**Kick-off: forklift robot for tote dollies**

Electronics plants move totes on small wheeled dollies, mostly by hand. Integrators who equip these plants have asked us for a laser-guided, low-lift forklift robot with a single fork, which fetches a dolly, carries it and sets it down unattended. Plan for 300 a year.

**The dolly.** It measures 600 x 400 mm and is entered from a long side. Its frame's underside is 130 mm above the floor. Its 100 mm swivel castors leave 295 mm free between them, however they stand.

**The work**
- Carry 300 kg, dolly included.
- Raise the dolly at least 110 mm, as some docks have ledges 100 mm high, with the same free passage between them. A full lift may take 8 s.
- Travel at 1.2 m/s empty and 0.7 m/s laden, and climb 3% ramps laden.
- Run an 8-hour shift on one charge. The system voltage is 48 V, to suit the charging stations, where the robot must connect itself.

**Size.** At most 1,200 mm long, 800 mm wide and 2,200 mm high, for the aisles and doors. At most 280 kg with its battery, for the goods lifts.

**Surroundings**
- Dry indoor floors with hollows of up to 2 mm. No oil may reach them.
- Some floors are antistatic, and the robot must be able to earth itself there.
- People walk and work beside it all day. They must not hide its navigation marks from it.
- It must stop within 1 m from full speed on the level, and satisfy ISO 3691-4 for driverless trucks.
- One person must be able to push a failed robot out of an aisle, even with a flat battery.

Plant technicians will service it. A worn drive wheel or a battery must come out without dismantling the vehicle.

Processes, materials and suppliers are open.

# The design

**Getting under the dolly**

The dolly sets the cross-section of everything that goes beneath it: 130 mm of height and 295 mm of width. The load is 300 × 9.81 = 2,943 N.

My first question is what holds up the far end. A counterbalanced truck has no wheels under the load. Its nearest axle would sit about 305 mm from the dolly's middle: half the dolly, a gap and a wheel's radius. A 280 kg truck then needs its own centre 300 × 305 / 280 = 327 mm ahead of that axle merely to balance, and about 460 mm with 40% in reserve. Mast and fork sit at or behind the axle, so I can't reach that within 1,200 mm.

Pallet-truck rollers on levers are the second option. To lift this far from inside a low fork, the levers must start almost flat. At 10 degrees, a horizontal push rod needs 1/tan 10° = 5.7 times the roller load.

I choose a fixed leg with two 80 mm rollers, and a separate fork that rises over it. The leg occupies 22 to 94 mm above the floor. The lowered deck's underside is at 100, its top at 106 and its rubber pads at 112, which leaves 18 mm under the dolly. A stroke of 150 mm therefore raises the dolly 132 mm. The price is a fork that opens underneath as it rises.

The fork is 280 wide, so it has 7.5 mm a side between the castors, and its last 100 mm narrows by 30 a side to lead in. The dolly's middle rides 160 mm ahead of the rollers, between them and the drive wheel 775 mm away.

The deck is a 6 mm S235 channel, 76 deep. At the heel it bends under 2,943 × 0.342 = 1,006 N m. With a second moment of 1.16 million mm⁴ and 60 mm to the lower edge, that gives 52 MPa.

The rollers carry 2,943 × 615 / 775 = 2.3 kN of load and about 0.5 kN of robot. The leg's two 15 x 72 plates of S355 see 2.8 kN × 565 mm = 1.6 kN m where they meet the mast, or 61 MPa.

**Lifting without oil**

A hydraulic ram would be compact, but one leak breaks the floor rule. I use a 25 x 5 ball screw. Load and fork, about 331 kg, need 3,250 × 0.005 / (2π × 0.9) = 2.9 N m; the 400 W servo with its 8:1 reducer gives 9.6. At 30 mm/s the stroke takes 5 s. A brake holds the load without power.

The load hangs 420 mm from the screw, a moment of 1.24 kN m. Two size 25 profile rails take it on four carriages, 150 mm apart in height: 1,240 / 0.15 / 2 = 4.1 kN each, against a rating of 26.5 kN. Rubber buffers end the travel. Beside the upper pair, two steel posts meet the shelf after 3 mm of overrun.

**One wheel that drives and steers**

Two fixed drive wheels would turn the robot about their own axle and drag the loaded rollers sideways: at a friction of 0.7, about 2 kN. One wheel that steers 93 degrees each way lets the robot turn about its rollers instead. The nose then sweeps a radius of about 960 mm, which route planning must allow for.

The wheel is 150 x 50 polyurethane. At 550 kg, with 2% rolling resistance and a 3% ramp, it must pull 550 × 9.81 × 0.05 = 270 N. A 750 W servo gives 2.4 N m; through two spur stages, 19:86 and 17:60, that becomes 35 N m after losses, or 467 N. At 3,000 rpm the robot would run 1.47 m/s, so I set 1.4 empty and 0.8 laden. At the 70 N m peak the last mesh carries 70 / 0.045 = 1,560 N, about 215 MPa at the pinion's tooth root, so the gears are case-hardened 16MnCr5. The motor lies across the top of the wheel, which keeps the turret narrow.

Turning the wheel on the spot under 2.6 kN takes roughly 0.7 × 2,600 × 0.05 / 4 = 23 N m. The steering servo's reducer gives 25 N m, and a 20:100 gear pair multiplies that by five; I rate the axis at 60 N m. A crossed roller bearing, 80 x 165 x 22, carries the turret.

Two sprung castors, 470 mm apart, steady the body. Each rests on a stop until its load passes 553 N, so the robot doesn't sway in ordinary turns. In a 3 mm hollow the empty robot's drive wheel should still keep about 780 N. Ballast of 12 kg in the leg holds the rollers down when the empty robot brakes, and trim weights stand opposite the battery.

**Seeing, stopping and staying powered**

The navigation lidar stands on a pole, with its window above 2,070 mm, over people's heads. Two safety scanners look out through slots 180 to 232 mm above the floor, and a contact edge runs round the front and sides of the base. Two independent safety channels each open the contactor and the drives' torque-off inputs. The motors brake first, at 1.7 m/s²: 1.4² / (2 × 1.7) = 0.58 m. Laden, that deceleration takes all of the 70 N m peak, so a downhill stop is longer.

The battery is 48 V, 35 Ah: 1,680 Wh, or 210 W on average over 8 hours. Charging pads on the left side meet the station and stay dead until the robot is there. A rescue pack plugs in above them. With it connected, a held button opens the traction brake for pushing.

Supply wires run below the drives, signal wires and motor cables above them. The leg's cables stay on the leg, so none crosses the lift. The traction leads rise through the slewing bearing and twist over about 0.4 m, which is 93 / 0.4 = 230 degrees a metre.

**Making 300 a year**

That volume suits laser-cut, bent and welded steel for chassis, leg and fork. The seats for rails, leg, carriages and nut are milled after welding, because welding moves them. To keep the back wall's seats open to the cutter, I make leg and shelf a weldment of their own, screwed and dowelled on afterwards. The gear case, lid and cheek are milled from aluminium. The two large covers are vacuum formed in ABS. Only the control head, with its bosses and fitted joints, is injection moulded. The corner lenses are printed.

Assembly starts with the chassis. Leg, rails, screw and fork follow, then the complete turret from below, the electrics on their plate, the head and pole, and last the battery and covers. For a new wheel, the bumper and skirt come off first; then the cheek beside it is drawn off sideways with its bearing. The battery leaves forwards, behind the front cover's four screws and one clamp.

**Check against the brief**

- Payload of 300 kg: missed for an uneven load. For one centred on the dolly it is met by calculation at fork, leg, rails, screw and wheels: 52 of 235 MPa, 61 of 355 MPa, 4.1 of 26.5 kN, 3.3 of 16.9 kN and at most 2.8 of 5.9 kN. Totes on one half only put the centre 600 / 4 = 150 mm out, beyond the pads' edge at 120, and the dolly would tip off. The fork needs load cells under its left and right pads, so that it sets an uneven dolly down again after the first few millimetres; they may cost some of the 18 mm above, and theirs will be the only cable that crosses the lift. Their height, that cable's path and the imbalance at which the fork turns back have to be worked out.
- Lift: met, 132 mm for the dolly in about 5 s, which clears the docks' ledges by 32 mm.
- Dolly passage: the fork fits, with 7.5 mm a side and 18 mm above. Whether the robot steers in that closely is to be tested.
- Speed: met with the body leading, 1.4 and 0.8 m/s. Fork first behind a load it is only 0.3 m/s; whether the routes need more has to be asked of the buyer.
- Ramp: met, 270 N needed of 467 N.
- Size: met, 1,051 x 724 x 2,135 mm over bumper, fork and lidar.
- Mass: met by estimate, 230 to 250 kg; to be weighed.
- 48 V: met. Self-connection isn't shown: the pads lie 433 and 467 mm above the floor, and the buyer has yet to say whether the stations' contacts suit them. The 8-hour shift is to be tested against the 210 W average, which drains the battery fully: the draw has to be worked out, and a higher one needs a larger battery.
- Hollows: met for driving, with 270 N needed laden of 1.4 kN × 0.7 = 980 N. A laden stop in one is to be tested: the castors take about 1.2 of the drive wheel's 2.6 kN, and the 1.4 kN left must brake with 0.9 kN. If the tyre slips, laden braking must be eased; 1 m/s² still stops 0.8 m/s in 0.32 m. Oil: met for the traction gears, which run in grease behind seals. The steering gears, rails and ball screw are open, so whether their grease stays put is to be tested.
- Navigation marks: met for everyone shorter than the lidar window's lower edge, at 2,074 mm. A pole 150 mm shorter would put that edge at 1,924, where a tall person's head still hides marks. The pole's sway is to be tested.
- Earthing: two bare screws in the skirt take a site's strap; its resistance is to be tested.
- Stopping: 0.58 m plus reaction time, for which 0.42 / 1.4 = 0.3 s is left; to be tested.
- ISO 3691-4: to be tested. The weak spot is the gap under the raised fork. A scanner field watches its flanks while it lowers, and fork-first travel behind a load is held to 0.3 m/s. How to guard the open end at the tip has to be worked out.
- Pushing by hand: missed. With a flat battery it depends on the rescue pack, and with dead electronics the brake stays shut. The force is to be tested as well, as the gears and motor turn too. The traction brake needs a mechanical hand release that works from outside the base; how it reaches a motor that turns with the wheel has to be worked out.
- Service: met for the battery. The wheel is to be tested: the turret stays in, but the cheek's bearing must be drawn off the axle and pressed back on.

Another hazard stays open: steering has no brake, so it can drift without power. Before release I have to work out whether its 250:1 gearing holds the wheel's angle while the traction brake stops the robot; if not, the steering servo needs a brake. I accept one more compromise: the large laser-cut panels have their edges brushed as flat blanks, an extra step that I write into their work orders.

I have yet to draw the load cells and the brake's hand release; the model below lacks both. I won't release it without them.

design.py (build123d, millimetres) builds the pieces and their assembly, and ends with product, the parts list, where each made piece names the folder of its shop programs. Its other words: bodies: what moves as one, the first standing still; joins: how the copies of a body hold; joints: a tree, each at 0 in the pose drawn; loose: taken away before the rest moves; stops: copies that meet at the end of a range; couples: gears, screws, belts and cables; followers: pushed along until they touch; rolls: how it runs on the floor; springs: their two ends; order: each copy with the way it comes from, and how far; show: about six seconds of the product at work; along: threaded on before the wire is fixed; carries: the load of its use; yearly: how many are made in a year; spec: the ratings, loads, sizes and flows of such a product; drives: what moves each axis; tools: tool points with their payload; unit: two parts of one bought reducer or screw; harnesses: wires and cables with their ends, holds and runs, cut to length. Part 1 of 5:

FILE: design.py
"""Single-fork dolly carrier: a laser-guided low-lift forklift robot. x forward, y left, z up."""
import functools
import math

from build123d import *


SIDES = (-1, 1)
HANDS = tuple(zip(("right", "left"), SIDES))

# ---- Body ----
REAR, FRONT, HALF, CORNER = 30, 294, 335, 90  # plan outline that skirt, covers and lights share
SEAM = FRONT - CORNER  # where the side plates end and the corners begin
CORNER_Y = HALF - CORNER
SLOPE = 20  # shoulder and control head fall toward the front
RIM_Z, RIM_SLOPE = 814, 15  # the shoulder's lower edge, at the seam
CREASE_X, CREASE_Z, FLANK = 55, 893, 62  # the shoulder's crease, and the height of the flank above it
PLATEAU_Z, NECK_Z = 965, 945
SHELL = 3  # wall of the formed covers
EDGE_BREAK, FINGER_D = 0.2, 12  # large laser-cut blanks are brushed: their outline, and the holes that a finger enters
COVER_X, COVER_Z0, COVER_Z1, NOTCH_Z = SEAM + 4, 274, 750, 290
POCKET_Y, POCKET_X, POCKET_W = 323, 216, 14  # scoops in the front cover's corners
POCKET_Z = (326, 654, 683, 712)
COVER_SCREW_Z = (POCKET_Z[0], POCKET_Z[-1])
LIGHT_Z, LIGHT_Y, LIGHT_FOOT_Y = 751, 186, 216  # corner lights: underside, and inner end above and below
FLUTE_Z, FLUTE_R, FLUTE_W, FLUTE_DEEP, LENS_RIM = 738, range(20, 71, 10), 2.5, 0.8, 3  # concentric flutes in the lenses, inside a plain rim
LED_R, LED_BOARD, LED_SCREWS, LED_Z = 60, (28, 56), 46, LIGHT_Z + 7  # LED board on the corner's diagonal
STOP_AT = (78, 226)  # stop buttons
BUTTON_HOLE = 22.3  # IEC 60947-5-1
SHOULDER_SCREWS, COLLAR_SCREWS, COLLAR_SEAT = [(57, -140), (57, 140)], [(102, 0), (130, 0)], -31.5  # the last two lie under the head

# ---- Column, pole and head ----
POLE_X, POLE_D, POLE_WALL = 72, 50, 3
COLUMN_L, COLUMN_W, COLUMN_T, COLUMN_Z0, COLUMN_Z1 = 80, 160, 4, 890, 1150
NOTCH_X, NOTCH_HALF, NOTCH_R = POLE_X + COLUMN_L / 2 + 1.5, COLUMN_W / 2 + 1.5, 6  # the shoulder's notch round it
HEAD_X, HEAD_Z, HEAD_GAP = 112, 1056, 0.5  # the middle of the band, at the column's face; the upper shell's gap to that face
HEAD_WALL, BAND_H, HEAD_CREASE, HEAD_TOP, HEAD_DEEP = 3, 10, 38, 61, 26
HEAD_COVE, BOSS_ROOT = 2, 0.8  # radii inside the head's shells: between walls, and at the feet of bosses
CAP_T, POLE_FOOT_T, POLE_Z0, POLE_Z1, POLE_SCREWS = 8, 12, 1170, 2000, (44, 128)
HEAD_BOLT_Y, HEAD_BOLT_Z, HEAD_PORT, NUT_PLATE_Y, POST_Z = 50, 1072, 25, 96, 38  # the head's screws and cable hole in the column
HEAD_POSTS = [(26, -119), (26, 119), (126, -104), (126, 104)]
BUTTONS, KEY_AT = [(22, 8), (22, 72), (84, 72), (112, -58)], (84, 8)
DESK_U, DESK_SEAM = -12, 2.4  # the seam round the control panel: its back edge and its width
DISPLAY_AT, DISPLAY_WINDOW, DISPLAY_SCREWS = (42, -64), (54, 88), (68, 76)
VENT_Z, VENT_SLOT, SOUNDER_SCREW_Z = (1097, 1109, 1121), (44, 6), (1085, 1133)
TRAY_X0, TRAY_X1, TRAY_HALF, TRAY_H, TRAY_T, VISOR_X, VISOR_Z = -15, 137, 62, 50, 3, 176, 2035  # lidar bracket
LIDAR_Z, LIDAR_SCREWS, LIDAR_TOP = POLE_Z1 + TRAY_T + 25, 80, 2135
CAMERA, CAMERA_SCREWS, TOP_CAMERA_X, FORK_CAMERA_Z = (25, 90, 25), 45, 142, 2019

# ---- Skirt, pods and bumper ----
SKIN = 2  # sheet of skirt and pods
SKIRT_X, SKIRT_Z, SLOT_Z0, SLOT_Z1, BRIDGE_HALF = 101, 30, 180, 232, 82
POD_X0, POD_Y, POD_Z = 3, 345, 35
POD_WINDOW = (18, 85, 137, 168)
BUMPER_X, BUMPER_Z, BUMPER_H, BUMPER_T, EDGE_RAIL_T = 45, 48, 40, 17, 3
RAIL_DEEP, RAIL_HALF, RAIL_MOUTH, RAIL_LIP = 8, 14, 10.5, 1.5  # the C-rail that the safety edge clips into
RAIL_SCREW_X, RAIL_SCREW_Y, EDGE_LEAD_X = 58, (-190, 0, 190), 78
SKIRT_SCREW_X, SKIRT_SCREW_Y, POD_SCREW_Y, FASCIA_SCREW_Y = 117, 115, (268, 322), 130
STRAP_SCREWS = [(s * 28, 83) for s in SIDES]  # (y, z): two bright screws over the bumper, where a site fits its antistatic strap
SCANNER_AT, SCANNER_SCREWS, SIDE_LAMP_SCREWS = (52, 288), 44, [(30, 331), (74, 331)]

# ---- Chassis ----
WALL_X, WALL_FOOT_HALF, PLATE_T = REAR + 10, 250, 5  # the back wall's front face; side plates
INNER = HALF - PLATE_T
DECK_Z0, DECK_Z1, WING_Z0, WING_Z1, BAY_Y, BOW_T, RIB_T, DECK_BORE = 290, 305, 102, 114, 130, 6, 10, 134
LUG_L, LUG_W, LUG_T, LUG_HOLE = 24, 24, 15, 7
BAY_WALL_X, BAY_WALL_Y, SKIM, SEAT_R, SEAT_RUN_OUT = 184, 160, 1.5, 9, 10  # seats that are milled after welding lie SKIM under the plate's face
DECK_PORTS, WING_PORT, BUSH_D = [(66, -182), (106, 182)], (72, 205), 30  # cable holes
BOW_GAP = 1.5  # to each side plate
BOW_SCREWS = [(x, s * (INNER - LUG_L + LUG_HOLE)) for s in SIDES for x in (142, 186)]
ARCH_TIES = {"motor arch": (150, 48, 11), "encoder arch": (132, 78, 10)}  # x, y and diameter of the traction cables, tied through the bow
TRIM_AT, TRIM_SIZE, TRIM_T, TRIM_LAYERS, TRIM_BOLT_X = (200, 236), (140, 128), 20, 4, (-35, 35)
WALL_PORTS = [(-104, 650), (0, 735), (0, 780)]  # (y, z) of cable holes in the back wall

# ---- Sprung castors ----
# Each arm rests on its lower stop with 553 N at the wheel, and is shimmed until the tyre just bears on a flat floor: it is a rigid support, and gives only over a bump.
# One castor and the rollers hold 174 N m empty and 400 N m laden, which is 2.0 and 1.5 m/s2 sideways; the board holds turns to 0.7 m/s2.
# Of the empty robot's 1970 N in front, the drive wheel keeps 780 N in a hollow of 3.
CASTOR_SHIM_T, CASTOR_SHIMS, CASTOR_PLATE = 1, 2, (67, 77)  # none to four shims, to suit the welded wing
CASTOR_AT, CASTOR_HOLES, CASTOR_H, CASTOR_D, CASTOR_TRAIL = (165, 235), (51.5, 61.5), WING_Z0 - CASTOR_SHIMS * CASTOR_SHIM_T, 75, 30
CASTOR_PIVOT, CASTOR_TRAVEL, CASTOR_T, CASTOR_CROWN = 56, 6, 2.5, CASTOR_H - 14  # the arm's pin ahead of the swivel; travel upward; sheet; underside of the fork's crown
SPRING_X, SPRING_D, SPRING_FREE, SPRING_FITTED, SPRING_RATE = 24, 25, 76, 61, 99  # ISO 10243 die spring, red, N/mm
SPRING_Z = CASTOR_CROWN - SPRING_FITTED
CASTOR_SWING = math.degrees(CASTOR_TRAVEL / (CASTOR_PIVOT + CASTOR_TRAIL))

# ---- Steered drive ----
STEER_X, STEER_RANGE, WHEEL_D, WHEEL_W, AXLE_D = 165, 93, 150, 50, 25
FIRST_M, MOTOR_TEETH, LAY_GEAR_TEETH = 1.25, 19, 86
FINAL_M, LAY_TEETH, FINAL_TEETH = 1.5, 17, 60
RING_M, STEER_TEETH, RING_TEETH, BACKLASH = 2, 20, 100, 0.06
AXLE_Z = WHEEL_D / 2
LAY_Z = AXLE_Z + FINAL_M * (LAY_TEETH + FINAL_TEETH) / 2
MOTOR_Z = LAY_Z + FIRST_M * (MOTOR_TEETH + LAY_GEAR_TEETH) / 2
SHAFT_Z = (AXLE_Z, LAY_Z, MOTOR_Z)
PINION_Y = RING_M * (STEER_TEETH + RING_TEETH) / 2
MOTOR_FACE, CASE_IN, CASE_FLOOR, CASE_OUT, LID_OUT = 20, 28, 49, 86, 99  # distances to the right of the wheel's middle
FINAL_FACE, FIRST_FACE, AXLE_BEARING = (51, 67), (72, 84), 35
AXLE_SEAT, LAY_SEAT, PINION_SEAT = 46.98, 31.99, 27.99  # N7 for 6005, M7 for 6002 and 6902
AXLE_K6, SLEEVE_BORE, SLEEVE_LAND = AXLE_D + 0.01, AXLE_D + 0.05, AXLE_D + 0.08  # the sleeve under the lip seal slides up to its land and is pressed onto it
END_ROOM = 0.3  # between the case's bearings and the shoulders of lay shaft and motor pinion, which the lid's bearings locate
ANVIL_BORE, SEALING_CAP_H = 26, 4  # an anvil backs each 6002's inner ring, and the axle's end, while they are pressed; sealing caps then shut these bores
OLDHAM_D, OLDHAM_Y, OLDHAM_BORE, TENON_W, TENON_H = 40, (24, 41, 51, 61), 26, 8, 4  # the coupling's faces: motor hub, disc, pinion hub
OLDHAM_ROOM, WEB_Y0, WEB_Y1, WEB_BORE, MOTOR_PILOT_L = OLDHAM_D + 6, OLDHAM_Y[3] + 1, 71, 24, 4  # the case's web carries the pinion's inner bearing
OLDHAM_SCREW_Y = {"motor hub": 32, "pinion hub": 56}
CHEEK_Y0, CHEEK_Y1, CAP_PCD, BEARING_CAP_T = 30, 47, 60, 3
SPACER_D, SPACER_BORE, SPIGOT_D, SPIGOT_L = 20, 9, 14, 4  # the spacers' spigots sit in H7 seats and line the cheek's bearing up with the case's
RING_Z0, RING_Z1, SLEW_Z = 245, 263, 270
SLEW_BORE, SLEW_OD, SLEW_W, SLEW_PCD_IN, SLEW_PCD_OUT, SLEW_ANGLES = 80, 165, 22, 97, 148, range(0, 360, 36)
LID_SCREWS = [(s * x, z) for s in SIDES for x, z in ((36, 33), (57, 92), (56, 180), (34, 235))]
LID_DOWELS = [(-59, 162), (59, 162)]
CASE_BOLTS, CASE_DOWELS = [(s * 54, y) for s in SIDES for y in (-36, -64)], [(-58, -50), (58, -50)]
CHEEK_TOP, CHEEK_BOLTS = 222, [(s * 56, z) for s in SIDES for z in (168, 208)]  # the cheek comes off sideways to change the wheel
DOWEL_SEAT, STOP_SEAT = 5.98, 7.98  # reamed for m6 pins to be pressed in
STOP_PCD, ZERO_ANGLE = 180, -38
STOP_ANGLES, RING_STOP = [ZERO_ANGLE + s * (STEER_RANGE + 8) for s in SIDES], tuple(Vector(STOP_PCD / 2, 0).rotate(Axis.Z, ZERO_ANGLE))[:2]
ZERO_AT = tuple(Vector(STEER_X, 0) + Vector(STOP_PCD / 2 + 4, 0).rotate(Axis.Z, ZERO_ANGLE))[:2]  # the zero switch sees the ring's stop pin; a socket has room on both its nuts
ANGLE_SENSOR_AT, ANGLE_SENSOR_L = (STEER_X, -RING_M * (RING_TEETH + 2) / 2 - 1, (RING_Z0 + RING_Z1) / 2), 75  # its face, 1 off the ring gear's teeth
RING_BORE, RING_TOP, BRACKET_T, BRACKET_SCREWS = 56, SLEW_Z + 4, 3, [(-30, s * 15) for s in SIDES]
TURRET_LEAD_Y, CLIP_Z = {"motor": -5, "encoder": 14}, 318  # P-clips over the traction motor's two outlets
P_CLIP_D = 10  # diameter of the cable, pipe or hose that it holds
P_CLIP_W = 12  # width of the steel band
P_CLIP_T = 0.8  # thickness of the band
P_CLIP_LINER = 1.5  # thickness of the rubber under the band
P_CLIP_BEND = 1.5  # inner radius of the upper leg's bend
P_CLIP_HOLE = 5.3  # screw hole
P_CLIP_HX = 13.0  # from the bundle's axis to the screw
P_CLIP_END = 19.0  # from the bundle's axis to the legs' end
P_CLIP_RUN = 5.34  # straight rubber on the lower leg
P_CLIP_ARC = 285  # how far the rubber goes round the loop
P_CLIP_WIDE = 14.4  # width over the rubber
BRACKET_X, CLIP_LEGS = -P_CLIP_D / 2 - P_CLIP_LINER - P_CLIP_T, 2 * P_CLIP_T + 0.2
CLIP_SCREW_Y = [y + s * P_CLIP_HX for y, s in zip(TURRET_LEAD_Y.values(), SIDES)]
STEER_FLANGE_Z, SADDLE_Z0, SADDLE, SADDLE_GAP = 280, 268, (104, 62), 64  # the steering motor hangs through the deck, so that the teeth mesh on the middle of its shaft
SADDLE_SCREWS, SADDLE_DOWELS = [(i * 42, j * 20) for i in SIDES for j in SIDES], [(s * 42, 0) for s in SIDES]
DIAGONALS, SQUARE = (45, 135, 225, 315), (0, 90, 180, 270)

# ---- Fork ----
TIP_X, HEEL_X, HEEL_FRONT, FORK_HALF, FORK_Z0, FORK_Z1, HEEL_Z1, FORK_T, FORK_R = -740, -108, 20, 140, 30, 106, 425, 6, 8
SPLICE_X, SPLICE_Z = -85, 83  # weld seam between deck and heel
NOSE_L, NOSE_IN, NOSE_Z0, NOSE_Z1 = 100, 30, 48, 56  # the tip narrows to lead in between a dolly's castors
NOSE_X, NOSE_TURN = TIP_X + NOSE_L, math.degrees(math.atan2(NOSE_IN, NOSE_L))
FORK_HOLES, WEAR_PLATE_X, WEAR_PLATE_T, FORK_PAD_T = [(-205, -45), (-205, 45)], -158, 1.5, 6

# ---- Leg and lift ----
STROKE, SCREW_X, LEAD = 150, -30, 5
LEG_Y0, LEG_Y1, LEG_Z0, LEG_Z1, LEG_TIP, MAST_X = 57, 72, 22, 94, -730, -45
LEG_T, LEG_Y, LEG_SEAT = LEG_Y1 - LEG_Y0, (LEG_Y0 + LEG_Y1) / 2, (LEG_Y0 - 2, LEG_Y1 + 2)
LEG_BOLTS, LEG_DOWELS = [(s * LEG_Y, z) for s in SIDES for z in (36, 66, 125, 185, 255, 422)], [(-LEG_Y, z) for z in (95, 390)]  # (y, z): leg and shelf are a weldment of their own, screwed to the back wall
LEG_JIG_HOLES = [(-18, 345), (-18, 155), (-440, 58)]  # (x, z)
ROLLER_X, ROLLER_D, ROLLER_W, ROLLER_SEAT = -610, 80, 45, 15.02
ROLLER_FACE_D, ROLLER_FACE_Y, SHIM_T, ROLLER_PLAY = 26, LEG_Y1 - SKIM, 2, 0.3  # the leg is spot-faced to this width after welding, and masked there; end play a side
ROLLER_Y = ROLLER_FACE_Y + 2 * SHIM_T
ROLLER_CLIP_Y = ROLLER_Y + ROLLER_W + ROLLER_PLAY
TIE_X, TIE_Z = (-300, -520), 70
BALLAST_T, BALLAST_LAYERS, BALLAST_BOLT_Y = 15, 2, 32
BALLAST_Z = TIE_Z - RIB_T - BALLAST_LAYERS * BALLAST_T
GUIDE_Y, GUIDE_Z0, GUIDE_L, GUIDE_W, GUIDE_H, BLOCK_Z, BLOCK_HOLES = 102, 100, 400, 23, 40, (150, 300), 35
GUIDE_SCREW_Z = [GUIDE_Z0 + 20 + 60 * k for k in range(7)]
GUIDE_X, GUIDE_SEAT = REAR + SKIM, (GUIDE_Y - GUIDE_W / 2, GUIDE_Y + GUIDE_W / 2 + 2)  # each rail is pushed against its seat's inner edge
BLOCK_X, CARRIAGE_T, CARRIAGE_W = GUIDE_X - GUIDE_H, 18, 50
YOKE_Z0, YOKE_Z1, THREAD_Z0, SHELF_Z0, SHELF_Z1 = 250, 270, 215, 450, 470
NUT_Z, NUT_SEAT, NUT_BORE, NUT_PCD, NUT_ANGLES = YOKE_Z0 + SKIM, 66, 41, 51, (90, 135, 225, 270)
HOUSING_Z0, HOUSING_SEAT, HOUSING_PILOT = SHELF_Z1 - SKIM, 87, 47
THRUST_Z, HOUSING_Z1, STOOL_Z1, STOOL_D, STOOL_SEAT_Z = 476, 507, 606, 86, 536
STOOL_GAP = 0.5  # between stool and housing, so that the screws press on the bearings' outer rings
BUFFER_AT, BUFFER_H = (-55, 42), 30
OVERRUN, LIFT_STOP_D, LIFT_STOP_Y = 3, 16, 41  # once the buffers have given 3, two steel posts take the drive's 8 kN at 20 MPa, with the carriages 5 inside the rails' ends
LIFT_STOP_H = BUFFER_H - OVERRUN
LIMIT_Y, LIMIT_Z = 32, (YOKE_Z0, YOKE_Z1 + STROKE)  # the yoke's leading edge reaches each switch's middle at the end of the travel
TIP_EYE, EYE_Y, EYE_SCREWS = (LEG_TIP + 12, 68), LEG_Y0 - 5.5, 25.4  # (x, z)
HOOD_X, HOOD_HALF, HOOD_Z1, HOOD_T, HOOD_SCREW_Y, HOOD_SCREW_Z = -78, 131, 835, 1.5, 146, (450, 805)
HOOD_Z0 = YOKE_Z1 + STROKE + OVERRUN + 9  # clears the yoke on its steel stops

# ---- Electrics ----
PANEL_X = WALL_X + 6  # face of the mounting plate
PANEL_HALF, PANEL_SCREWS = 304, [(-68, 402), (292, 405), (292, 640), (-292, 862), (-50, 862), (292, 862)]
DRIVE_Y, DRIVE_Z, DRIVE_SIZE = {"lift": -40, "traction": 72, "steer": 184}, 560, (84, 140, 46)
CONTROLLER_AT, CONTROLLER_SIZE = (-190, 795), (170, 100, 50)
CONVERTER_AT, CONVERTER_SIZE = (226, 355), (96, 70, 36)
CONTACTOR_AT, CONTACTOR_SIZE = (126, 358), (48, 60, 48)
FUSES_AT, FUSES_SIZE = (8, 358), (136, 56, 44)
BOARD_AT, BOARD_SIZE, BOARD_LIFT, BOARD_T = (175, 780), (230, 100), 10, 1.6
BOARD_HOLES = [(u, v) for u in (-110, 0, 110) for v in (-28, 45)]
BOARD_SOCKETS = [(12, 58, -1), (24, 6, -1), (4, -98, -1), (14, -31, -1), (18, 92, -1), (16, -50, 1), (22, -66, -1), (8, -88, 1), (10, 51, 1), (6, 36.5, -1)]  # J1 to J10: pins, place, edge
SOCKET_ROW = BOARD_SIZE[1] / 2 - 8.9
BATTERY_AT, BATTERY_SIZE, TRAY_GAP, CLAMP_Y, CLAMP_T = (180, -198), (170, 185, 360), 1, -222, 6
BATTERY_TOP = DECK_Z1 + SKIN + BATTERY_SIZE[2]
CLAMP_Z = BATTERY_TOP + FORK_PAD_T
CLAMP_SCREWS = [(CLAMP_Y + s * 16, CLAMP_Z + 38) for s in SIDES]
CHARGE_AT, CHARGE_SCREWS, CONTACT_PITCH = (118, 450), (80, 74), 34  # (x, z) on the left side plate; the screws lie outside the contacts' tracks
CHARGE_SIZE, CHARGE_RAMP, CHARGE_SINK = (170, 92, 10), 35, 6  # a ramp of 14 degrees at each end leads the station's shoes on; the screws' heads lie 4 under the copper
SERVICE_AT, SERVICE_BODY, SERVICE_SCREW_X, SERVICE_FLANGE_T = (118, 535), (38, 18, 32), (-29, 29), 3  # socket for a hand charger or a rescue pack

# ---- Dolly ----
DOLLY_X, DOLLY_TURN, DOLLY_W, DOLLY_L, DOLLY_Z, ANGLE, ANGLE_T, BAR = -450, -2.5, 400, 608, 150, 30, 2, 20
DOLLY_RAIL_X, DOLLY_CROSS_Y, DOLLY_RUNG_Y, DOLLY_CASTOR, DOLLY_SWIVEL, DOLLY_PAD_T = 76, 175, 62, (160, 232), 22, 6
FORK_PADS = [(DOLLY_X + i * DOLLY_RAIL_X, j * 100) for i in SIDES for j in SIDES] + [(DOLLY_X + s * 165, 0) for s in SIDES]  # under its two rails and both ends of its middle bar
LOAD_EYE = (DOLLY_X + DOLLY_RAIL_X, 82)  # (x, z): the load sensor looks up at a rail, along the fork's travel

CREASE = Plane((CREASE_X, 0, CREASE_Z), x_dir=(1, 0, 0), z_dir=(0, 0, 1)).rotated((0, SLOPE, 0))
RIM = Plane((SEAM, 0, RIM_Z), x_dir=(1, 0, 0), z_dir=(0, 0, 1)).rotated((0, RIM_SLOPE, 0))
HEAD = Location((HEAD_X, 0, HEAD_Z), (0, SLOPE, 0))
HEAD_UP = (math.sin(math.radians(SLOPE)), 0, math.cos(math.radians(SLOPE)))
HEAD_DOWN = tuple(-v for v in HEAD_UP)
CUT, KEEP = Mode.SUBTRACT, Mode.INTERSECT
LOW = (Align.CENTER, Align.CENTER, Align.MIN)
WAYS = {"+x": (1, 0, 0), "-x": (-1, 0, 0), "+y": (0, 1, 0), "-y": (0, -1, 0), "+z": (0, 0, 1), "-z": (0, 0, -1)}


# ======== Features that many pieces share ========

def pad(x0, x1, y0, y1, z0, z1, mode=Mode.ADD, r=0):
    """A rectangular pad or pocket, its upright corners rounded by r."""
    with BuildSketch(Plane.XY.offset(min(z0, z1))) as outline:
        patch(x0, x1, y0, y1, r)
    extrude(outline.sketch, abs(z1 - z0), mode=mode)


def patch(u0, u1, v0, v1, r=0, mode=Mode.ADD):
    """A rectangle in a sketch, from side to side."""
    with Locations(((u0 + u1) / 2, (v0 + v1) / 2)):
        if r:
            RectangleRounded(abs(u1 - u0), abs(v1 - v0), r, mode=mode)
        else:
            Rectangle(abs(u1 - u0), abs(v1 - v0), mode=mode)


def figure(*corners, mode=Mode.ADD):
    """A polygon in a sketch; a third number rounds that corner."""
    turn = sum(a[0] * b[1] - a[1] * b[0] for a, b in zip(corners, corners[1:] + corners[:1]))
    face = Face(Wire.make_polygon([c[:2] for c in (corners if turn > 0 else corners[::-1])]))
    for u, v, r in (c for c in corners if len(c) > 2):
        face = face.fillet_2d(r, [face.vertices().sort_by_distance((u, v, 0))[0]])
    add(face, mode=mode)


def both(*corners):
    """Corners on the left of the centre plane, followed by their mirror images."""
    return (*corners, *((c[0], -c[1], *c[2:]) for c in corners[::-1] if c[1]))


def boss(at, way, d, length, mode=Mode.ADD):
    with Locations(Plane(at, z_dir=WAYS.get(way, way))):
        Cylinder(d / 2, length, align=LOW, mode=mode)


def drill(points, way, d, depth, blind=False):
    """Holes from these points; a blind one ends in the drill's point."""
    with Locations(*[Plane(p, z_dir=WAYS.get(way, way)) for p in points]):
        Cylinder(d / 2, depth, align=LOW, mode=CUT)
        if blind:
            with Locations((0, 0, depth)):
                Cone(d / 2, 0, 0.3 * d, align=LOW, mode=CUT)


def level(points, z):
    return [(x, y, z) for x, y in points]


def on_head(points, w):
    return [tuple((HEAD * Pos(u, v, w)).position) for u, v in points]


def on_saddle(points, z):
    return [(STEER_X + x, PINION_Y + y, z) for x, y in points]


def grid(u, v, du, dv):
    return [(u + i * du / 2, v + j * dv / 2) for i in SIDES for j in SIDES]


def circle_of(d, angles, u=0, v=0):
    return [(u + d / 2 * math.cos(math.radians(a)), v + d / 2 * math.sin(math.radians(a))) for a in angles]


def body_outline(inset=0, rear=0, mode=Mode.ADD):
    """The body's outline from above, in a sketch."""
    figure(*both((rear, HALF - inset), (FRONT - inset, HALF - inset, CORNER - inset)), mode=mode)


def grown(corners, amounts):
    """A polygon whose sides have each moved outward by their amount."""
    ring = list(zip(corners, corners[1:] + corners[:1]))
    hand = math.copysign(1, sum(a[0] * b[1] - a[1] * b[0] for a, b in ring))
    lines = []
    for (a, b), amount in zip(ring, amounts):
        n = Vector(b[1] - a[1], a[0] - b[0]).normalized() * hand
        lines.append((n.X, n.Y, n.X * a[0] + n.Y * a[1] + amount))
    return [((c * e - b * f) / (a * e - b * d), (a * f - c * d) / (a * e - b * d)) for (a, b, c), (d, e, f) in zip(lines[-1:] + lines, lines)]


def tapered(plane, corners, drafts, height, edge=0, inset=0):
    """A body that hangs under an outline (u, v, corner radius), each side with its draft, the top edge rounded; inset gives it one wall smaller."""
    drafts = [math.radians(a) for a in drafts]
    rings = [(depth, grown(corners, [depth * math.tan(a) - inset / math.cos(a) for a in drafts])) for depth in (220, inset)]
    with BuildPart() as body:
        for depth, ring in rings:
            with BuildSketch(plane.offset(-depth)):
                figure(*ring)
        loft(ruled=True)
        for corner, low, high in zip(corners, rings[0][1], rings[1][1]):
            if len(corner) > 2:
                middle = plane.from_local_coords(((low[0] + high[0]) / 2, (low[1] + high[1]) / 2, -(220 + inset) / 2))
                fillet(min(body.edges(), key=lambda e: (e.center() - middle).length), corner[2] - inset)
        if edge:
            fillet(body.faces().sort_by(Axis(plane.origin, plane.z_dir))[-1].edges(), edge - inset)
        split(bisect_by=plane.offset(-height))
    return body.part


def strip(points, t, r):
    """The section of bent sheet in a sketch: its middle line, thickness and inside radius."""
    def side(hand):
        normals = [Vector(a[1] - b[1], b[0] - a[0]).normalized() * hand for a, b in zip(points, points[1:])]
        for point, m, n in zip(points, normals[:1] + normals, normals + normals[-1:]):
            p = Vector(*point) + (m + n) * (t / 2 / (1 + m.dot(n)))
            yield (p.X, p.Y) if m == n else (p.X, p.Y, r if m.cross(n).Z * hand > 0 else r + t)
    figure(*side(1), *list(side(-1))[::-1])


def brushed(blank, t):
    """Sheet or plate of this thickness, with its cut edges broken on both faces."""
    is_cut = lambda face: 2 * face.area < t * sum(edge.length for edge in face.edges())
    with BuildPart() as piece:
        add(blank)
        cut, skin = ({edge for face in piece.faces() if is_cut(face) == kind for edge in face.edges()} for kind in (True, False))
        rims = [edge for edge in piece.edges() if edge in cut and edge in skin]
        chamfer([edge for edge in rims if not edge.is_closed or 2 * edge.radius > FINGER_D], EDGE_BREAK)
    return piece.part


def steps(z, runs, inside=False, lead=0.5):
    """A turned outline (radius, z) from runs of (diameter, up to z), with a lead-in chamfer on each free corner."""
    way, points = -1 if inside else 1, []
    for k, (d, end) in enumerate(runs):
        free = [not 0 <= j < len(runs) or way * (d - runs[j][0]) >= 2 for j in (k - 1, k + 1)]
        points += [(d / 2 - way * lead, z), (d / 2, z + lead)] if free[0] and d else [(d / 2, z)]
        points += [(d / 2, end - lead), (d / 2 - way * lead, end)] if free[1] and d else [(d / 2, end)]
        z = end
    return points


def turned(z, outside, inside=None, lead=0.5):
    """A body of revolution about z that starts at z."""
    with BuildSketch(Plane.XZ) as half:
        figure(*steps(z, outside, lead=lead), *steps(z, inside or [(0, outside[-1][1])], True, lead)[::-1])
    revolve(half.sketch, Axis.Z)


def seat(at, way, d, depth):
    """A bored seat with its lead-in."""
    drill([at], way, d, depth)
    with Locations(Plane(at, z_dir=WAYS[way])):
        Cone(d / 2 + 0.5, d / 2, 0.5, align=LOW, mode=CUT)


def countersink(points, way, thread, depth):
    """Clearance holes for ISO 10642 screws."""
    drill(points, way, thread + 1, depth)
    with Locations(*[Plane(p, z_dir=WAYS[way]) for p in points]):
        Cone(1.12 * thread, 0, 1.12 * thread, align=LOW, mode=CUT)


def tip_d(module, teeth):
    return module * (teeth + 2)


def cut_teeth(module, teeth, z0, z1):
    """Involute gaps, 20 degrees, with a tooth on +x."""
    pitch, pressure = module * teeth / 2, math.radians(20)
    base, root = pitch * math.cos(pressure), pitch - 1.25 * module
    involute = lambda a: math.tan(a) - a
    half_gap = lambda r: math.pi / (2 * teeth) + BACKLASH / (2 * pitch) - involute(pressure) + involute(math.acos(min(base / r, 1)))
    start, end = root + 0.3 * module, pitch + 1.1 * module
    flank = [(r * math.cos(half_gap(r)), r * math.sin(half_gap(r))) for r in (start + (end - start) * k / 5 for k in range(6))]
    foot = max(flank[0][1] - 0.42 * module, 0.08 * module)
    with BuildLine() as gap:
        for hand in SIDES:
            Spline([(u, hand * v) for u, v in flank])
            TangentArc((root, hand * foot), (flank[0][0], hand * flank[0][1]), tangent=(0, hand))
        Line((root, -foot), (root, foot))
        Line(flank[-1], Vector(flank[-1][0], -flank[-1][1]).rotate(Axis.Z, 360 / teeth))
    toothed = Wire([edge.rotate(Axis.Z, (k + 0.5) * 360 / teeth) for k in range(teeth) for edge in gap.edges()])
    extrude(Pos(0, 0, z0) * Face(Wire.make_circle(end + 2), [toothed]), z1 - z0, dir=(0, 0, 1), mode=CUT, clean=False)


def key_seat(d, z, width, length, depth):
    """A DIN 6885 seat on the +x side of a shaft."""
    with BuildSketch(Plane.YZ.offset(d / 2 - depth)) as slot:
        with Locations((0, z)):
            SlotOverall(length, width, rotation=90)
    extrude(slot.sketch, depth + 1, mode=CUT)


def side_view(y):
    """Sketches on it have (x, z), and extrude to the right of y."""
    return Plane.XZ.offset(-y)


# ======== Covers ========

@functools.cache
def shoulder_form(inset):
    """The shoulder as a solid that runs past its rim: with no inset its outside, with one wall its forming tool."""
    top, flat = CREASE.offset(FLANK), Plane.XY.offset
    with BuildPart() as form:
        add(tapered(top, both((-160, 303), (185, 303, 76)), (27, 48, 27, 0), 130, 9, inset))  # flank
        add(tapered(flat(958), both((0, HALF - 8), (FRONT - 9, HALF - 8, CORNER)), (3, 3, 3, 5), 200, 0, inset), mode=KEEP)  # lip
        add(tapered(top.offset(9), both((30, 272, 20), (162, 254, 48)), (30, 40, 30, 30), 20, 7, inset))  # step inside the ridge
        add(tapered(flat(PLATEAU_Z), both((16, 279, 10), (130, 279, 52)), (12, 20, 12, 5), 60, 7, inset))  # plateau of the stop buttons
        add(tapered(top.offset(56), both((36, 104, 22), (143, 62, 12)), (50, 26, 50, 24), 64, 7, inset))  # faceted hump under the head
        add(tapered(flat(NECK_Z), both((176, 76, 14), (266, 76, 33)), (4, 4, 4, 4), 130, 6, inset))  # neck
        add(tapered(Plane(HEAD).offset(-HEAD_DEEP - 1.5), both((70, 58, 20), (159, 58, 23)), (4, 24, 4, 12), 80, 5, inset))  # its collar, up to the head
        add(tapered(-Plane(HEAD).offset(COLLAR_SEAT), both((90, 12, 10), (142, 12, 10)), (45, 45, 45, 45), 12, 0, -inset), mode=CUT)  # recess for its screws
    return form.part


def make_shoulder_cover():
    with BuildPart() as cover:
        with BuildSketch():  # a narrow flange is left where the sheet is trimmed
            body_outline(-1)
        extrude(amount=PLATEAU_Z)
        split(bisect_by=RIM.offset(SHELL), keep=Keep.BOTTOM)
        add(shoulder_form(0))
        add(shoulder_form(SHELL), mode=CUT)
        split(bisect_by=RIM)
        split(bisect_by=Plane.YZ.offset(REAR))
        pad(0, NOTCH_X, -NOTCH_HALF, NOTCH_HALF, 900, 1020, CUT, r=NOTCH_R)
        drill([(STOP_AT[0], s * STOP_AT[1], PLATEAU_Z + 1) for s in SIDES], "-z", BUTTON_HOLE, 10)
        drill(level(SHOULDER_SCREWS, PLATEAU_Z + 1), "-z", 6, 8)
        drill(on_head(COLLAR_SCREWS, COLLAR_SEAT + 1), HEAD_DOWN, 6, 8)
    return cover.part


@functools.cache
def front_form(inset):
    """The front cover as a solid that runs past its upper and lower edge."""
    with BuildPart() as form:
        with BuildSketch(Plane.XY.offset(COVER_Z0 - 30 - inset)):
            body_outline(inset, SEAM - 20 - inset)
        extrude(amount=COVER_Z1 - COVER_Z0 + 60 + 2 * inset)
        for side in SIDES:  # scoops, drafted along the pull
            for z in POCKET_Z:
                for x, grow in ((POCKET_X - inset, 0), (FRONT, 4)):
                    with BuildSketch(Plane.YZ.offset(x)):
                        with Locations((side * (POCKET_Y + 20), z)):
                            SlotCenterToCenter(40, POCKET_W + 2 * inset + grow)
                loft(ruled=True, mode=CUT)
        corners = [face for face in form.faces().filter_by(GeomType.CYLINDER) if face.area > 1000]
        fillet([edge for face in corners for wire in face.inner_wires() for edge in wire.edges()], 3.5 - inset)
        dish = Plane((FRONT - 2 - inset, 0, 405), x_dir=(0, 0, 1), z_dir=(-1, 0, 0)).rotated((0, 0.9, 0))  # shallow shield that fades out upward
        add(tapered(dish, both((0, 205, 150), (310, 205)), (70, 70, 70, 70), 6), mode=CUT)
    return form.part


def front_outline(knee_r=0):
    """The front cover's edge as seen from ahead: (z, y); at its knee it begins to rise round the corner."""
    knee = (COVER_Z0, CORNER_Y, knee_r) if knee_r else (COVER_Z0, CORNER_Y)
    return both((NOTCH_Z, 135, 12), (COVER_Z0, 168, 12), knee, (COVER_Z0 + 14, HALF + 10), (COVER_Z1, HALF + 10))


def make_front_cover():
    with BuildPart() as cover:
        add(front_form(0))
        add(front_form(SHELL), mode=CUT)
        with BuildSketch(Plane((COVER_X, 0, 0), x_dir=(0, 0, 1), z_dir=(1, 0, 0))):
            figure(*front_outline())
        extrude(amount=CORNER, mode=KEEP)
        drill([(POCKET_X + 1, s * POCKET_Y, z) for s in SIDES for z in COVER_SCREW_Z], "-x", 6, 6)
    return cover.part


def head_loft(*sections, mode=Mode.ADD):
    """Through the head's outline at each (height, inset) over its sloping plane: it narrows toward a bowed front."""
    outlines = []
    for z, inset in sections:
        with BuildSketch(Plane.XY.offset(z)) as outline:
            figure(*both((-80, 160 - inset), (166 - inset, 143 - inset, 38 - inset), (181 - inset, 0, 600)))
        outlines.append(outline.sketch)
    loft(outlines, ruled=True, mode=mode)


def behind_head(gap):
    """The column's face, in the head's coordinates."""
    return Plane(HEAD.inverse() * Plane.YZ.offset(HEAD_X + gap).location)


def head_form(inset):
    """The upper shell as a solid that runs past its back."""
    with BuildPart() as form:
        head_loft((BAND_H / 2 - 4 * inset, 0.9 * inset), (HEAD_CREASE - 0.4 * inset, 1 + inset), (HEAD_TOP - inset, 26 + 0.4 * inset))
        if inset:
            fillet(form.edges().filter_by(Plane.XY).filter_by_position(Axis.Z, BAND_H, HEAD_TOP), HEAD_COVE)
    return form.part


def cones(points, z0, z1, d0, d1, mode=Mode.ADD):
    """Drafted bosses or cored holes."""
    with Locations(*level(points, z0)):
        Cone(d0 / 2, d1 / 2, z1 - z0, align=LOW, mode=mode)


def boss_feet(shell, z):
    """The edges where bosses stand on a shell's floor."""
    floor = shell.faces().filter_by(Plane.XY).filter_by_position(Axis.Z, z - 0.1, z + 0.1).sort_by(SortBy.AREA)[-1]
    return [edge for wire in floor.inner_wires() for edge in wire.edges()]


def make_head_top():
    under, display_posts = HEAD_TOP - HEAD_WALL, grid(*DISPLAY_AT, *DISPLAY_SCREWS)
    with BuildPart() as top:
        add(head_form(0))
        add(head_form(HEAD_WALL), mode=CUT)
        split(bisect_by=behind_head(HEAD_GAP))
        for mode, insets in ((CUT, (0.6, 0)), (Mode.ADD, (DESK_SEAM - 0.6, DESK_SEAM))):  # seam round the control panel
            for z, inset in zip((HEAD_TOP - 0.8, HEAD_TOP), insets):
                with BuildSketch(Plane.XY.offset(z)):
                    figure(*both((DESK_U + inset, 123 - inset, 8 - inset), (135 - inset, 112 - inset, 9 - inset), (150 - inset, 0, 600)))
            loft(ruled=True, mode=mode)
        cones(HEAD_POSTS, POST_Z, under + 1, 8, 8.6)
        cones(display_posts, under - 7, under + 1, 6, 6.3)
        fillet(boss_feet(top, under), BOSS_ROOT)
        cones(HEAD_POSTS, POST_Z, under, 3.4, 3, CUT)
        drill(level(display_posts, under - 7), "+z", 2.3, 8.5)
        for z, more in ((under, 0), (HEAD_TOP, 6)):  # bevelled window
            with BuildSketch(Plane.XY.offset(z)):
                with Locations(DISPLAY_AT):
                    RectangleRounded(DISPLAY_WINDOW[0] + more, DISPLAY_WINDOW[1] + more, 3 + more / 2)
        loft(mode=CUT)
        drill(level([*BUTTONS, KEY_AT], HEAD_TOP), "-z", BUTTON_HOLE, HEAD_WALL)
    return top.part


def make_head_band():
    half, tongue, web = BAND_H / 2, HEAD_WALL + 0.3, 1.2
    with BuildPart() as band:
        head_loft((-half, 0), (-web, -2.5), (web, -2.5), (half, 0))
        for s in SIDES:  # cored from both sides; the tongues locate the shells
            head_loft((s * web, 1.3), (s * half, 1.2), mode=CUT)
            head_loft((0, tongue - 0.1), (s * (half + 2.5), tongue))
        head_loft((-BAND_H, tongue + 1.3), (0, tongue + 1.6), (BAND_H, tongue + 1.3), mode=CUT)
        with BuildSketch(Plane.XZ):
            figure((0.5, 0), (1, BAND_H), (-90, BAND_H), (-90, -BAND_H), (8.2, -BAND_H), (8, -half), (2.4, -half))
        extrude(amount=170, both=True, mode=CUT)
        with BuildSketch(Plane.XZ):  # the tongues end at the tub's back wall, the lower one short of its round corners
            figure((3.4, 0), (3.9, BAND_H), (-90, BAND_H), (-90, -BAND_H), (9.6, -BAND_H))
        extrude(amount=151.6, both=True, mode=CUT)
    return band.part


def tub_form(inset):
    with BuildPart() as form:
        head_loft((inset - HEAD_DEEP, 14 + 0.4 * inset), (0.4 * inset - 12, 0.2 + inset), (-BAND_H / 2, inset))
        split(bisect_by=behind_head(inset))
        if inset:
            fillet(form.edges() - form.edges().group_by(Axis.Z)[-1], HEAD_COVE)
    return form.part


def screw_wells():
    with BuildPart() as wells:
        cones(HEAD_POSTS, -HEAD_DEEP, POST_Z, 17, 13)
    return wells.part


def tub_room():
    """The tub's inside, round the four screw wells."""
    with BuildPart() as room:
        add(tub_form(HEAD_WALL))
        add(screw_wells(), mode=CUT)
        fillet(boss_feet(room, HEAD_WALL - HEAD_DEEP), BOSS_ROOT)
    return room.part


def moulded_tub():
    with BuildPart() as back:  # closes band and top against the column
        add(head_form(HEAD_WALL + 0.4))
        with BuildSketch(Plane.YZ):
            figure((-150.8, -20), (150.8, -20), (148.8, HEAD_TOP), (-148.8, HEAD_TOP))
        extrude(amount=40, both=True, mode=KEEP)
        split(bisect_by=behind_head(0))
        split(bisect_by=behind_head(HEAD_WALL), keep=Keep.BOTTOM)
    with BuildPart() as tub:
        add([tub_form(0), back.part, screw_wells()])
        add(tub_room(), mode=CUT)
        cones(HEAD_POSTS, -HEAD_DEEP, POST_Z - HEAD_WALL, 12.6, 9, CUT)
        drill(level(HEAD_POSTS, POST_Z), "-z", 4.6, HEAD_WALL)
    return tub.part


def make_head_tub():
    with BuildPart() as tub:
        add(moulded_tub())
        with Locations(HEAD.inverse()):
            for y, d in ((-NUT_PLATE_Y, 4.5), (-HEAD_BOLT_Y, 6.6), (0, HEAD_PORT), (HEAD_BOLT_Y, 6.6), (NUT_PLATE_Y, 4.5)):
                drill([(HEAD_X, y, HEAD_BOLT_Z)], "+x", d, HEAD_WALL)
    return tub.part


def make_nut_plate():
    with BuildPart() as plate:
        pad(-NUT_PLATE_Y - 9, NUT_PLATE_Y + 9, -21, 21, 0, BOW_T, r=5)
        for u, d in ((-NUT_PLATE_Y, 4), (-HEAD_BOLT_Y, 6), (0, HEAD_PORT + 3), (HEAD_BOLT_Y, 6), (NUT_PLATE_Y, 4)):
            drill([(u, 0, 0)], "+z", d, BOW_T)
    return plate.part


LED_PLACES = [Pos(SEAM, s * CORNER_Y, LED_Z) * Rot(0, 0, s * 45) * Pos(LED_R, 0, 0) for s in SIDES]
LED_HOLES = [tuple((place * Pos(0, s * LED_SCREWS / 2)).position)[:2] for place in LED_PLACES for s in SIDES]


def lens_flutes():
    with BuildPart() as flutes:
        with BuildSketch(Plane((SEAM, CORNER_Y, FLUTE_Z), x_dir=(0, 0, -1), z_dir=(1, 1, 0))):
            for r in reversed(FLUTE_R):
                Circle(r + FLUTE_W / 2)
                Circle(r - FLUTE_W / 2, mode=CUT)
        extrude(amount=CORNER + 1)
        boss((SEAM, CORNER_Y, LIGHT_Z), "+z", 2 * (CORNER - FLUTE_DEEP), 70, CUT)
        split(bisect_by=Plane.XY.offset(LIGHT_Z + LENS_RIM))
        split(bisect_by=RIM.offset(-1 - LENS_RIM), keep=Keep.BOTTOM)
    return flutes.part


def make_left_lens():
    flutes = lens_flutes()
    with BuildPart() as lens:
        with BuildSketch(Plane.XY.offset(LIGHT_Z)):
            body_outline()
            body_outline(48, mode=CUT)
        extrude(amount=70)
        with BuildSketch(Plane.XY.offset(LIGHT_Z + 3)):
            body_outline(SHELL)
        extrude(amount=70, mode=CUT)
        with BuildSketch(Plane.YZ.offset(COVER_X)):
            figure((LIGHT_FOOT_Y, LIGHT_Z), (HALF + 5, LIGHT_Z), (HALF + 5, 830), (LIGHT_Y, 830), (LIGHT_Y, LIGHT_Z + 28))
        extrude(amount=CORNER, mode=KEEP)
        split(bisect_by=RIM.offset(-1), keep=Keep.BOTTOM)
        add(flutes, mode=CUT)
        for x, y in LED_HOLES[2:]:
            boss((x, y, LIGHT_Z), "+z", 8, LED_Z - LIGHT_Z)
        drill(level(LED_HOLES[2:], LIGHT_Z), "+z", 3.4, 10)
    return lens.part


def make_right_lens():
    left = make_left_lens()
    with BuildPart() as lens:
        add(left)
        mirror(about=Plane.XZ, mode=Mode.REPLACE)
    return lens.part


def make_fascia():
    with BuildPart() as fascia:
        with BuildSketch(Plane((FRONT - PLATE_T, 0, LIGHT_Z), x_dir=(0, 0, 1), z_dir=(1, 0, 0))):
            figure(*both((0, LIGHT_FOOT_Y - 1), (28, LIGHT_Y - 1), (38, LIGHT_Y - 1)))
            patch(5, 22, -42, 42, 6, CUT)  # the depth camera's window
        extrude(amount=3)
        drill([(FRONT, s * FASCIA_SCREW_Y, LIGHT_Z + LUG_L - LUG_HOLE) for s in SIDES], "-x", 5.5, 6)
    return fascia.part


SKIRT_NUTS = [(y, BUMPER_Z) for y in RAIL_SCREW_Y] + STRAP_SCREWS


def skirt_blank():
    mid = SKIN / 2
    with BuildPart() as skirt:
        with BuildSketch(Plane.XY.offset(SKIRT_Z)):
            strip(both((SKIRT_X, HALF - mid), (FRONT - mid, HALF - mid)), SKIN, CORNER - SKIN)
        extrude(amount=NOTCH_Z - SKIRT_Z)
        with BuildSketch(Plane((0, 0, -1), x_dir=(0, 0, 1), z_dir=(1, 0, 0))):  # follows the front cover's edge
            figure(*front_outline(knee_r=20))
        extrude(amount=FRONT + 1, mode=CUT)
        pad(0, COVER_X, -HALF - 1, HALF + 1, SLOT_Z0, NOTCH_Z + 1, CUT)
        for s in SIDES:
            pad(0, FRONT + 1, s * BRIDGE_HALF, s * (HALF + 1), SLOT_Z0, SLOT_Z1, CUT)  # the scanners look through these slots
            drill([(SKIRT_SCREW_X, s * HALF, WING_Z0 - LUG_L + LUG_HOLE)], (0, -s, 0), 6, SKIN)
            drill([(FRONT, s * SKIRT_SCREW_Y, (WING_Z0 + WING_Z1) / 2)], "-x", 6, SKIN)
        drill(across(FRONT, SKIRT_NUTS), "-x", 6.4, SKIN)  # M5 clinch nuts
    return skirt.part


def make_skirt():
    return brushed(skirt_blank(), SKIN)


SCREEN_LINE = [(WALL_X + 2, WALL_FOOT_HALF), (SKIRT_X, WALL_FOOT_HALF), (FRONT - SKIN - 1, BRIDGE_HALF - 1)]


def make_sill():
    """Floor and ceiling of a scanner slot."""
    with BuildPart() as sill:
        with BuildSketch():
            figure((SKIRT_X, WALL_FOOT_HALF - 8), (FRONT - SKIN, BRIDGE_HALF - 10), (FRONT - SKIN, HALF - SKIN, CORNER - SKIN), (SKIRT_X, HALF - SKIN))
        extrude(amount=SKIN / 2, both=True)
    return sill.part


def make_slot_screen():
    with BuildPart() as screen:
        with BuildSketch():
            strip(SCREEN_LINE, SKIN, SKIN)
        extrude(amount=(SLOT_Z1 - SLOT_Z0) / 2, both=True)
    return screen.part

def make_left_pod():
    mid, x1 = SKIN / 2, SKIRT_X - 1
    with BuildPart() as pod:
        with BuildSketch(Plane.XY.offset(POD_Z)):
            strip([(POD_X0 + mid, WALL_FOOT_HALF), (POD_X0 + mid, POD_Y - mid), (x1 - mid, POD_Y - mid), (x1 - mid, POD_Y - 14)], SKIN, SKIN)
        extrude(amount=SLOT_Z0 - 5 - POD_Z)
        with BuildSketch(Plane.YZ.offset(POD_X0 + 5)):  # lid
            strip([(POD_Y - mid, SLOT_Z0 - 20), (POD_Y - mid, SLOT_Z0 - mid), (WALL_FOOT_HALF + 3, SLOT_Z0 - mid)], SKIN, SKIN)
        extrude(amount=x1 - POD_X0 - 10)
        with BuildSketch(Plane.XY.offset(SLOT_Z0 - SKIN)):  # slides round the scanner's head
            SlotCenterPoint((SCANNER_AT[0], WALL_FOOT_HALF), SCANNER_AT, 62)
        extrude(amount=SKIN, mode=CUT)
        with BuildSketch(side_view(POD_Y)):
            patch(*POD_WINDOW, 3)
        extrude(amount=SKIN, mode=CUT)
        drill([(POD_X0, y, (WING_Z0 + WING_Z1) / 2) for y in POD_SCREW_Y], "+x", 6, SKIN)
        drill([(RAIL_SCREW_X, POD_Y, BUMPER_Z)], "-y", 6.4, SKIN)  # M5 clinch nut
        drill([(EDGE_LEAD_X, POD_Y, BUMPER_Z)], "-y", 14, SKIN)
    return pod.part


def make_right_pod():
    left = make_left_pod()
    with BuildPart() as pod:
        add(left)
        mirror(about=Plane.XZ, mode=Mode.REPLACE)
    return pod.part


BUMPER_R, RAIL_X = POD_Y - CORNER_Y, BUMPER_X + 2
RAIL_SECTION = both((0, RAIL_HALF), (RAIL_DEEP, RAIL_HALF), (RAIL_DEEP, RAIL_MOUTH), (RAIL_DEEP - RAIL_LIP, RAIL_MOUTH), (RAIL_DEEP - RAIL_LIP, RAIL_HALF - 2), (EDGE_RAIL_T, RAIL_HALF - 2))


def make_bumper_rail():
    with BuildPart() as rail:
        with BuildLine() as path:
            FilletPolyline(*both((RAIL_X, POD_Y), (FRONT, POD_Y)), radius=BUMPER_R)
        with BuildSketch(Plane((RAIL_X, POD_Y, 0), x_dir=(0, 1, 0), z_dir=(1, 0, 0))):
            figure(*RAIL_SECTION)
        sweep(path=path.line)
        drill([(FRONT, y, 0) for y in RAIL_SCREW_Y], "+x", 6, EDGE_RAIL_T)
        for s in SIDES:
            drill([(RAIL_SCREW_X, s * POD_Y, 0)], (0, s, 0), 6, EDGE_RAIL_T)
        drill([(EDGE_LEAD_X, POD_Y, 0)], "+y", 14, EDGE_RAIL_T)
    return rail.part


def make_safety_edge():  # two barbed feet hold it in the rail; it pulls out by hand to bare the rail's screws
    h, t, back, barb = BUMPER_H / 2, BUMPER_T, RAIL_DEEP, RAIL_DEEP - RAIL_LIP
    foot = [(back, RAIL_MOUTH - 2.5), (barb - 3, RAIL_MOUTH - 2.5), (barb - 3, RAIL_MOUTH - 0.5), (barb, RAIL_MOUTH + 0.8), (barb, RAIL_MOUTH), (back, RAIL_MOUTH)]
    with BuildPart() as edge:
        with BuildLine() as path:
            FilletPolyline(*both((BUMPER_X, POD_Y), (FRONT, POD_Y)), radius=BUMPER_R)
        with BuildSketch(Plane((BUMPER_X, POD_Y, 0), x_dir=(0, 1, 0), z_dir=(1, 0, 0))):
            figure(*both(*foot, (back, RAIL_HALF + 0.3), (0.5, RAIL_HALF + 0.3), (0.5, h), (t, h, 12)))
            patch(back + 2, t - 2, -10, 10, 2, CUT)  # switching chamber
        sweep(path=path.line)
    return edge.part


def lift_cover_blank():
    mid = HOOD_T / 2
    with BuildPart() as hood:
        with BuildSketch(Plane.XY.offset(HOOD_Z0)):
            strip(both((REAR - mid, HOOD_SCREW_Y + 10), (REAR - mid, HOOD_HALF - mid), (HOOD_X + mid, HOOD_HALF - mid)), HOOD_T, 2)
        extrude(amount=HOOD_Z1 - HOOD_Z0 - 4.5)
        with BuildSketch(Plane.XZ):
            strip([(HOOD_X + mid, HOOD_Z1 - 20), (HOOD_X + mid, HOOD_Z1 - mid), (REAR - 1, HOOD_Z1 - mid)], HOOD_T, 2)
        extrude(amount=HOOD_HALF - 4.5, both=True)
        drill([(REAR, s * HOOD_SCREW_Y, z) for s in SIDES for z in HOOD_SCREW_Z], "-x", 6, HOOD_T)
    return hood.part


def make_lift_cover():
    return brushed(lift_cover_blank(), HOOD_T)


# ======== Pole ========

def make_pole():
    with BuildPart() as pole:
        Cylinder(POLE_D / 2, POLE_Z1 - POLE_Z0, align=LOW)
        Cylinder(POLE_D / 2 - POLE_WALL, POLE_Z1 - POLE_Z0, align=LOW, mode=CUT)
    return pole.part


def make_pole_foot():
    with BuildPart() as foot:
        with BuildSketch():
            RectangleRounded(COLUMN_L, COLUMN_W, 2 * COLUMN_T)
            Circle(POLE_D / 2 - POLE_WALL, mode=CUT)
        extrude(amount=POLE_FOOT_T)
        countersink(level(grid(0, 0, *POLE_SCREWS), POLE_FOOT_T), "-z", 8, POLE_FOOT_T)
    return foot.part


def make_lidar_bracket():
    mid, visor = TRAY_T / 2, VISOR_Z - POLE_Z1
    with BuildPart() as tray:
        with BuildSketch(Plane.XZ):  # back, floor, front and visor
            strip([(TRAY_X0 + mid, TRAY_H), (TRAY_X0 + mid, mid), (TRAY_X1 - mid, mid), (TRAY_X1 - mid, visor + mid), (VISOR_X, visor + mid)], TRAY_T, 4)
        extrude(amount=TRAY_HALF - 8.5, both=True)
        with BuildSketch(Plane.YZ.offset(TRAY_X0 + 8.5)):
            strip([(mid - TRAY_HALF, TRAY_H), (mid - TRAY_HALF, mid), (TRAY_HALF - mid, mid), (TRAY_HALF - mid, TRAY_H)], TRAY_T, 4)
        extrude(amount=TRAY_X1 - TRAY_X0 - 17)
        for s in SIDES:  # the sides close the corners
            pad(TRAY_X0, TRAY_X1, s * TRAY_HALF, s * (TRAY_HALF - TRAY_T), 8.5, TRAY_H)
            drill([(TOP_CAMERA_X + CAMERA[0] - 7, s * CAMERA_SCREWS / 2, visor)], "+z", 3.4, TRAY_T)
            drill([(TRAY_X0, s * CAMERA_SCREWS / 2, FORK_CAMERA_Z + 8 - POLE_Z1)], "+x", 3.4, TRAY_T)
            drill([(TRAY_X0 + 22, s * 22, 0)], "+z", 16, TRAY_T)  # the fork camera looks down through these
        drill([(POLE_X, 0, 0)], "+z", POLE_D - 2 * POLE_WALL, TRAY_T)
        drill(level(grid(POLE_X, 0, LIDAR_SCREWS, LIDAR_SCREWS), 0), "+z", 5.5, TRAY_T)
        with BuildSketch(Plane.YZ.offset(TRAY_X1)):  # cable way
            patch(-10, 10, visor - 21, visor - 9, 4)
        extrude(amount=-TRAY_T, mode=CUT)
    return tray.part


# ======== Chassis and leg weldments: their plates share the vehicle's datum ========

def back_wall_blank():
    with BuildPart() as blank:
        with BuildSketch(Plane((REAR, 0, 0), x_dir=(0, 0, 1), z_dir=(1, 0, 0))):  # (z, y)
            figure(*both((LEG_Z0, WALL_FOOT_HALF), (SLOT_Z1 + 3, WALL_FOOT_HALF, 5), (SLOT_Z1 + 3, INNER), (854, INNER), (858, INNER - 3), (897, INNER - 5),
                         (951, 297), (951, 276), (PLATEAU_Z - 5, 272), (PLATEAU_Z - 5, COLUMN_W / 2 + 0.2), (COLUMN_Z0, COLUMN_W / 2 + 0.2)))
        extrude(amount=WALL_X - REAR)
        drill(across(REAR, WALL_PORTS), "+x", BUSH_D, WALL_X - REAR)
    return blank.part


def make_back_wall():
    with BuildPart() as wall:
        add(brushed(back_wall_blank(), WALL_X - REAR))
        for d, places in ((6, [(s * GUIDE_Y, z) for s in SIDES for z in GUIDE_SCREW_Z]), (9, LEG_BOLTS), (6.03, LEG_DOWELS),
                          (5, [(s * HOOD_SCREW_Y, z) for s in SIDES for z in HOOD_SCREW_Z]), (3, [(LIMIT_Y + s * 10, z) for s in SIDES for z in LIMIT_Z])):
            drill([(REAR, y, z) for y, z in places], "+x", d, WALL_X - REAR)
        for at in across(REAR, PANEL_SCREWS + CLAMP_SCREWS):  # these threads lie open behind, so their mouths are chamfered
            seat(at, "+x", 6, WALL_X - REAR)
        with BuildSketch(Plane.YZ.offset(REAR)):  # seats of the size 25 rails and of the leg, in one plane
            for s in SIDES:
                patch(s * GUIDE_SEAT[0], s * GUIDE_SEAT[1], GUIDE_Z0 - SEAT_RUN_OUT, GUIDE_Z0 + GUIDE_L + SEAT_RUN_OUT, SEAT_R)
                patch(s * LEG_SEAT[0], s * LEG_SEAT[1], LEG_Z0 - SEAT_RUN_OUT, SHELF_Z0 + SEAT_RUN_OUT, SEAT_R)
        extrude(amount=SKIM, mode=CUT)
        chamfer(wall.edges(Select.LAST).group_by(Axis.X)[0].filter_by_position(Axis.Z, LEG_Z0 + 1, PLATEAU_Z), EDGE_BREAK)
    return wall.part


def rim_height(x):
    return RIM_Z + (SEAM - x) * math.tan(math.radians(RIM_SLOPE))


def right_side_blank():
    with BuildPart() as side:
        with BuildSketch(Plane.XZ):
            figure((-15, SLOT_Z1 + 12, 4), (92, SLOT_Z1 + 12), (SKIRT_X, SLOT_Z1 + 3), (COVER_X - 1, SLOT_Z1 + 3), (COVER_X - 1, rim_height(COVER_X - 1) - 1), (REAR, rim_height(REAR) - 1),
                   (REAR, 462, 20), (-15, 400, 20))
        extrude(amount=PLATE_T / 2, both=True)
    return side.part


def make_right_side():
    return brushed(right_side_blank(), PLATE_T)


def left_side_blank():
    with BuildPart() as side:
        add(right_side_blank())
        with BuildSketch(Plane.XZ):  # for the charging block and the service socket
            with Locations(CHARGE_AT):
                RectangleRounded(44, 34, 5)
            with Locations(SERVICE_AT):
                RectangleRounded(SERVICE_BODY[0] + 2, SERVICE_BODY[1] + 2, 2.5)
            with Locations(*grid(*CHARGE_AT, *CHARGE_SCREWS), *[(SERVICE_AT[0] + x, SERVICE_AT[1]) for x in SERVICE_SCREW_X]):
                Circle(2.5)
        extrude(amount=PLATE_T, both=True, mode=CUT)
    return side.part


def make_left_side():
    return brushed(left_side_blank(), PLATE_T)


def make_drive_deck():
    t = DECK_Z1 - DECK_Z0
    with BuildPart() as deck:
        with BuildSketch():
            body_outline(PLATE_T, WALL_X)
        extrude(amount=t)
        drill([(STEER_X, 0, 0)], "+z", DECK_BORE, t)
        seat((STEER_X, 0, 0), "+z", SLEW_OD + 0.1, SLEW_Z + SLEW_W - DECK_Z0)  # pilots the slewing bearing
        pad(STEER_X - SADDLE_GAP / 2, STEER_X + SADDLE_GAP / 2, PINION_Y - SADDLE_GAP / 2, PINION_Y + SADDLE_GAP / 2, 0, t, CUT, r=5)
        drill(level(circle_of(SLEW_PCD_OUT, SLEW_ANGLES, STEER_X), 0), "+z", 5.5, t)
        drill(on_saddle(SADDLE_SCREWS, 0), "+z", 6.6, t)
        drill(on_saddle(SADDLE_DOWELS, 0), "+z", 6.03, 10, blind=True)
        drill(level(circle_of(STOP_PCD, STOP_ANGLES, STEER_X), 0), "+z", STOP_SEAT, t)
        drill([(*ZERO_AT, 0)], "+z", 12.5, t)
        drill([(TRIM_AT[0] + x, TRIM_AT[1], 0) for x in TRIM_BOLT_X], "+z", 8, t)
        drill(level(DECK_PORTS, 0), "+z", BUSH_D, t)
    return deck.part


def make_bay_wall():
    with BuildPart() as wall:
        with BuildSketch(Plane.XZ):
            figure((WALL_X + 10, WING_Z1), (BAY_WALL_X, WING_Z1), (BAY_WALL_X, DECK_Z0), (WALL_X + 10, DECK_Z0), (WALL_X, DECK_Z0 - 10), (WALL_X, WING_Z1 + 10))
        extrude(amount=RIB_T / 2, both=True)
        drill([(STEER_X, -RIB_T / 2, ANGLE_SENSOR_AT[2])], "+y", 12.5, RIB_T)  # the right wall holds the angle sensor
    return wall.part
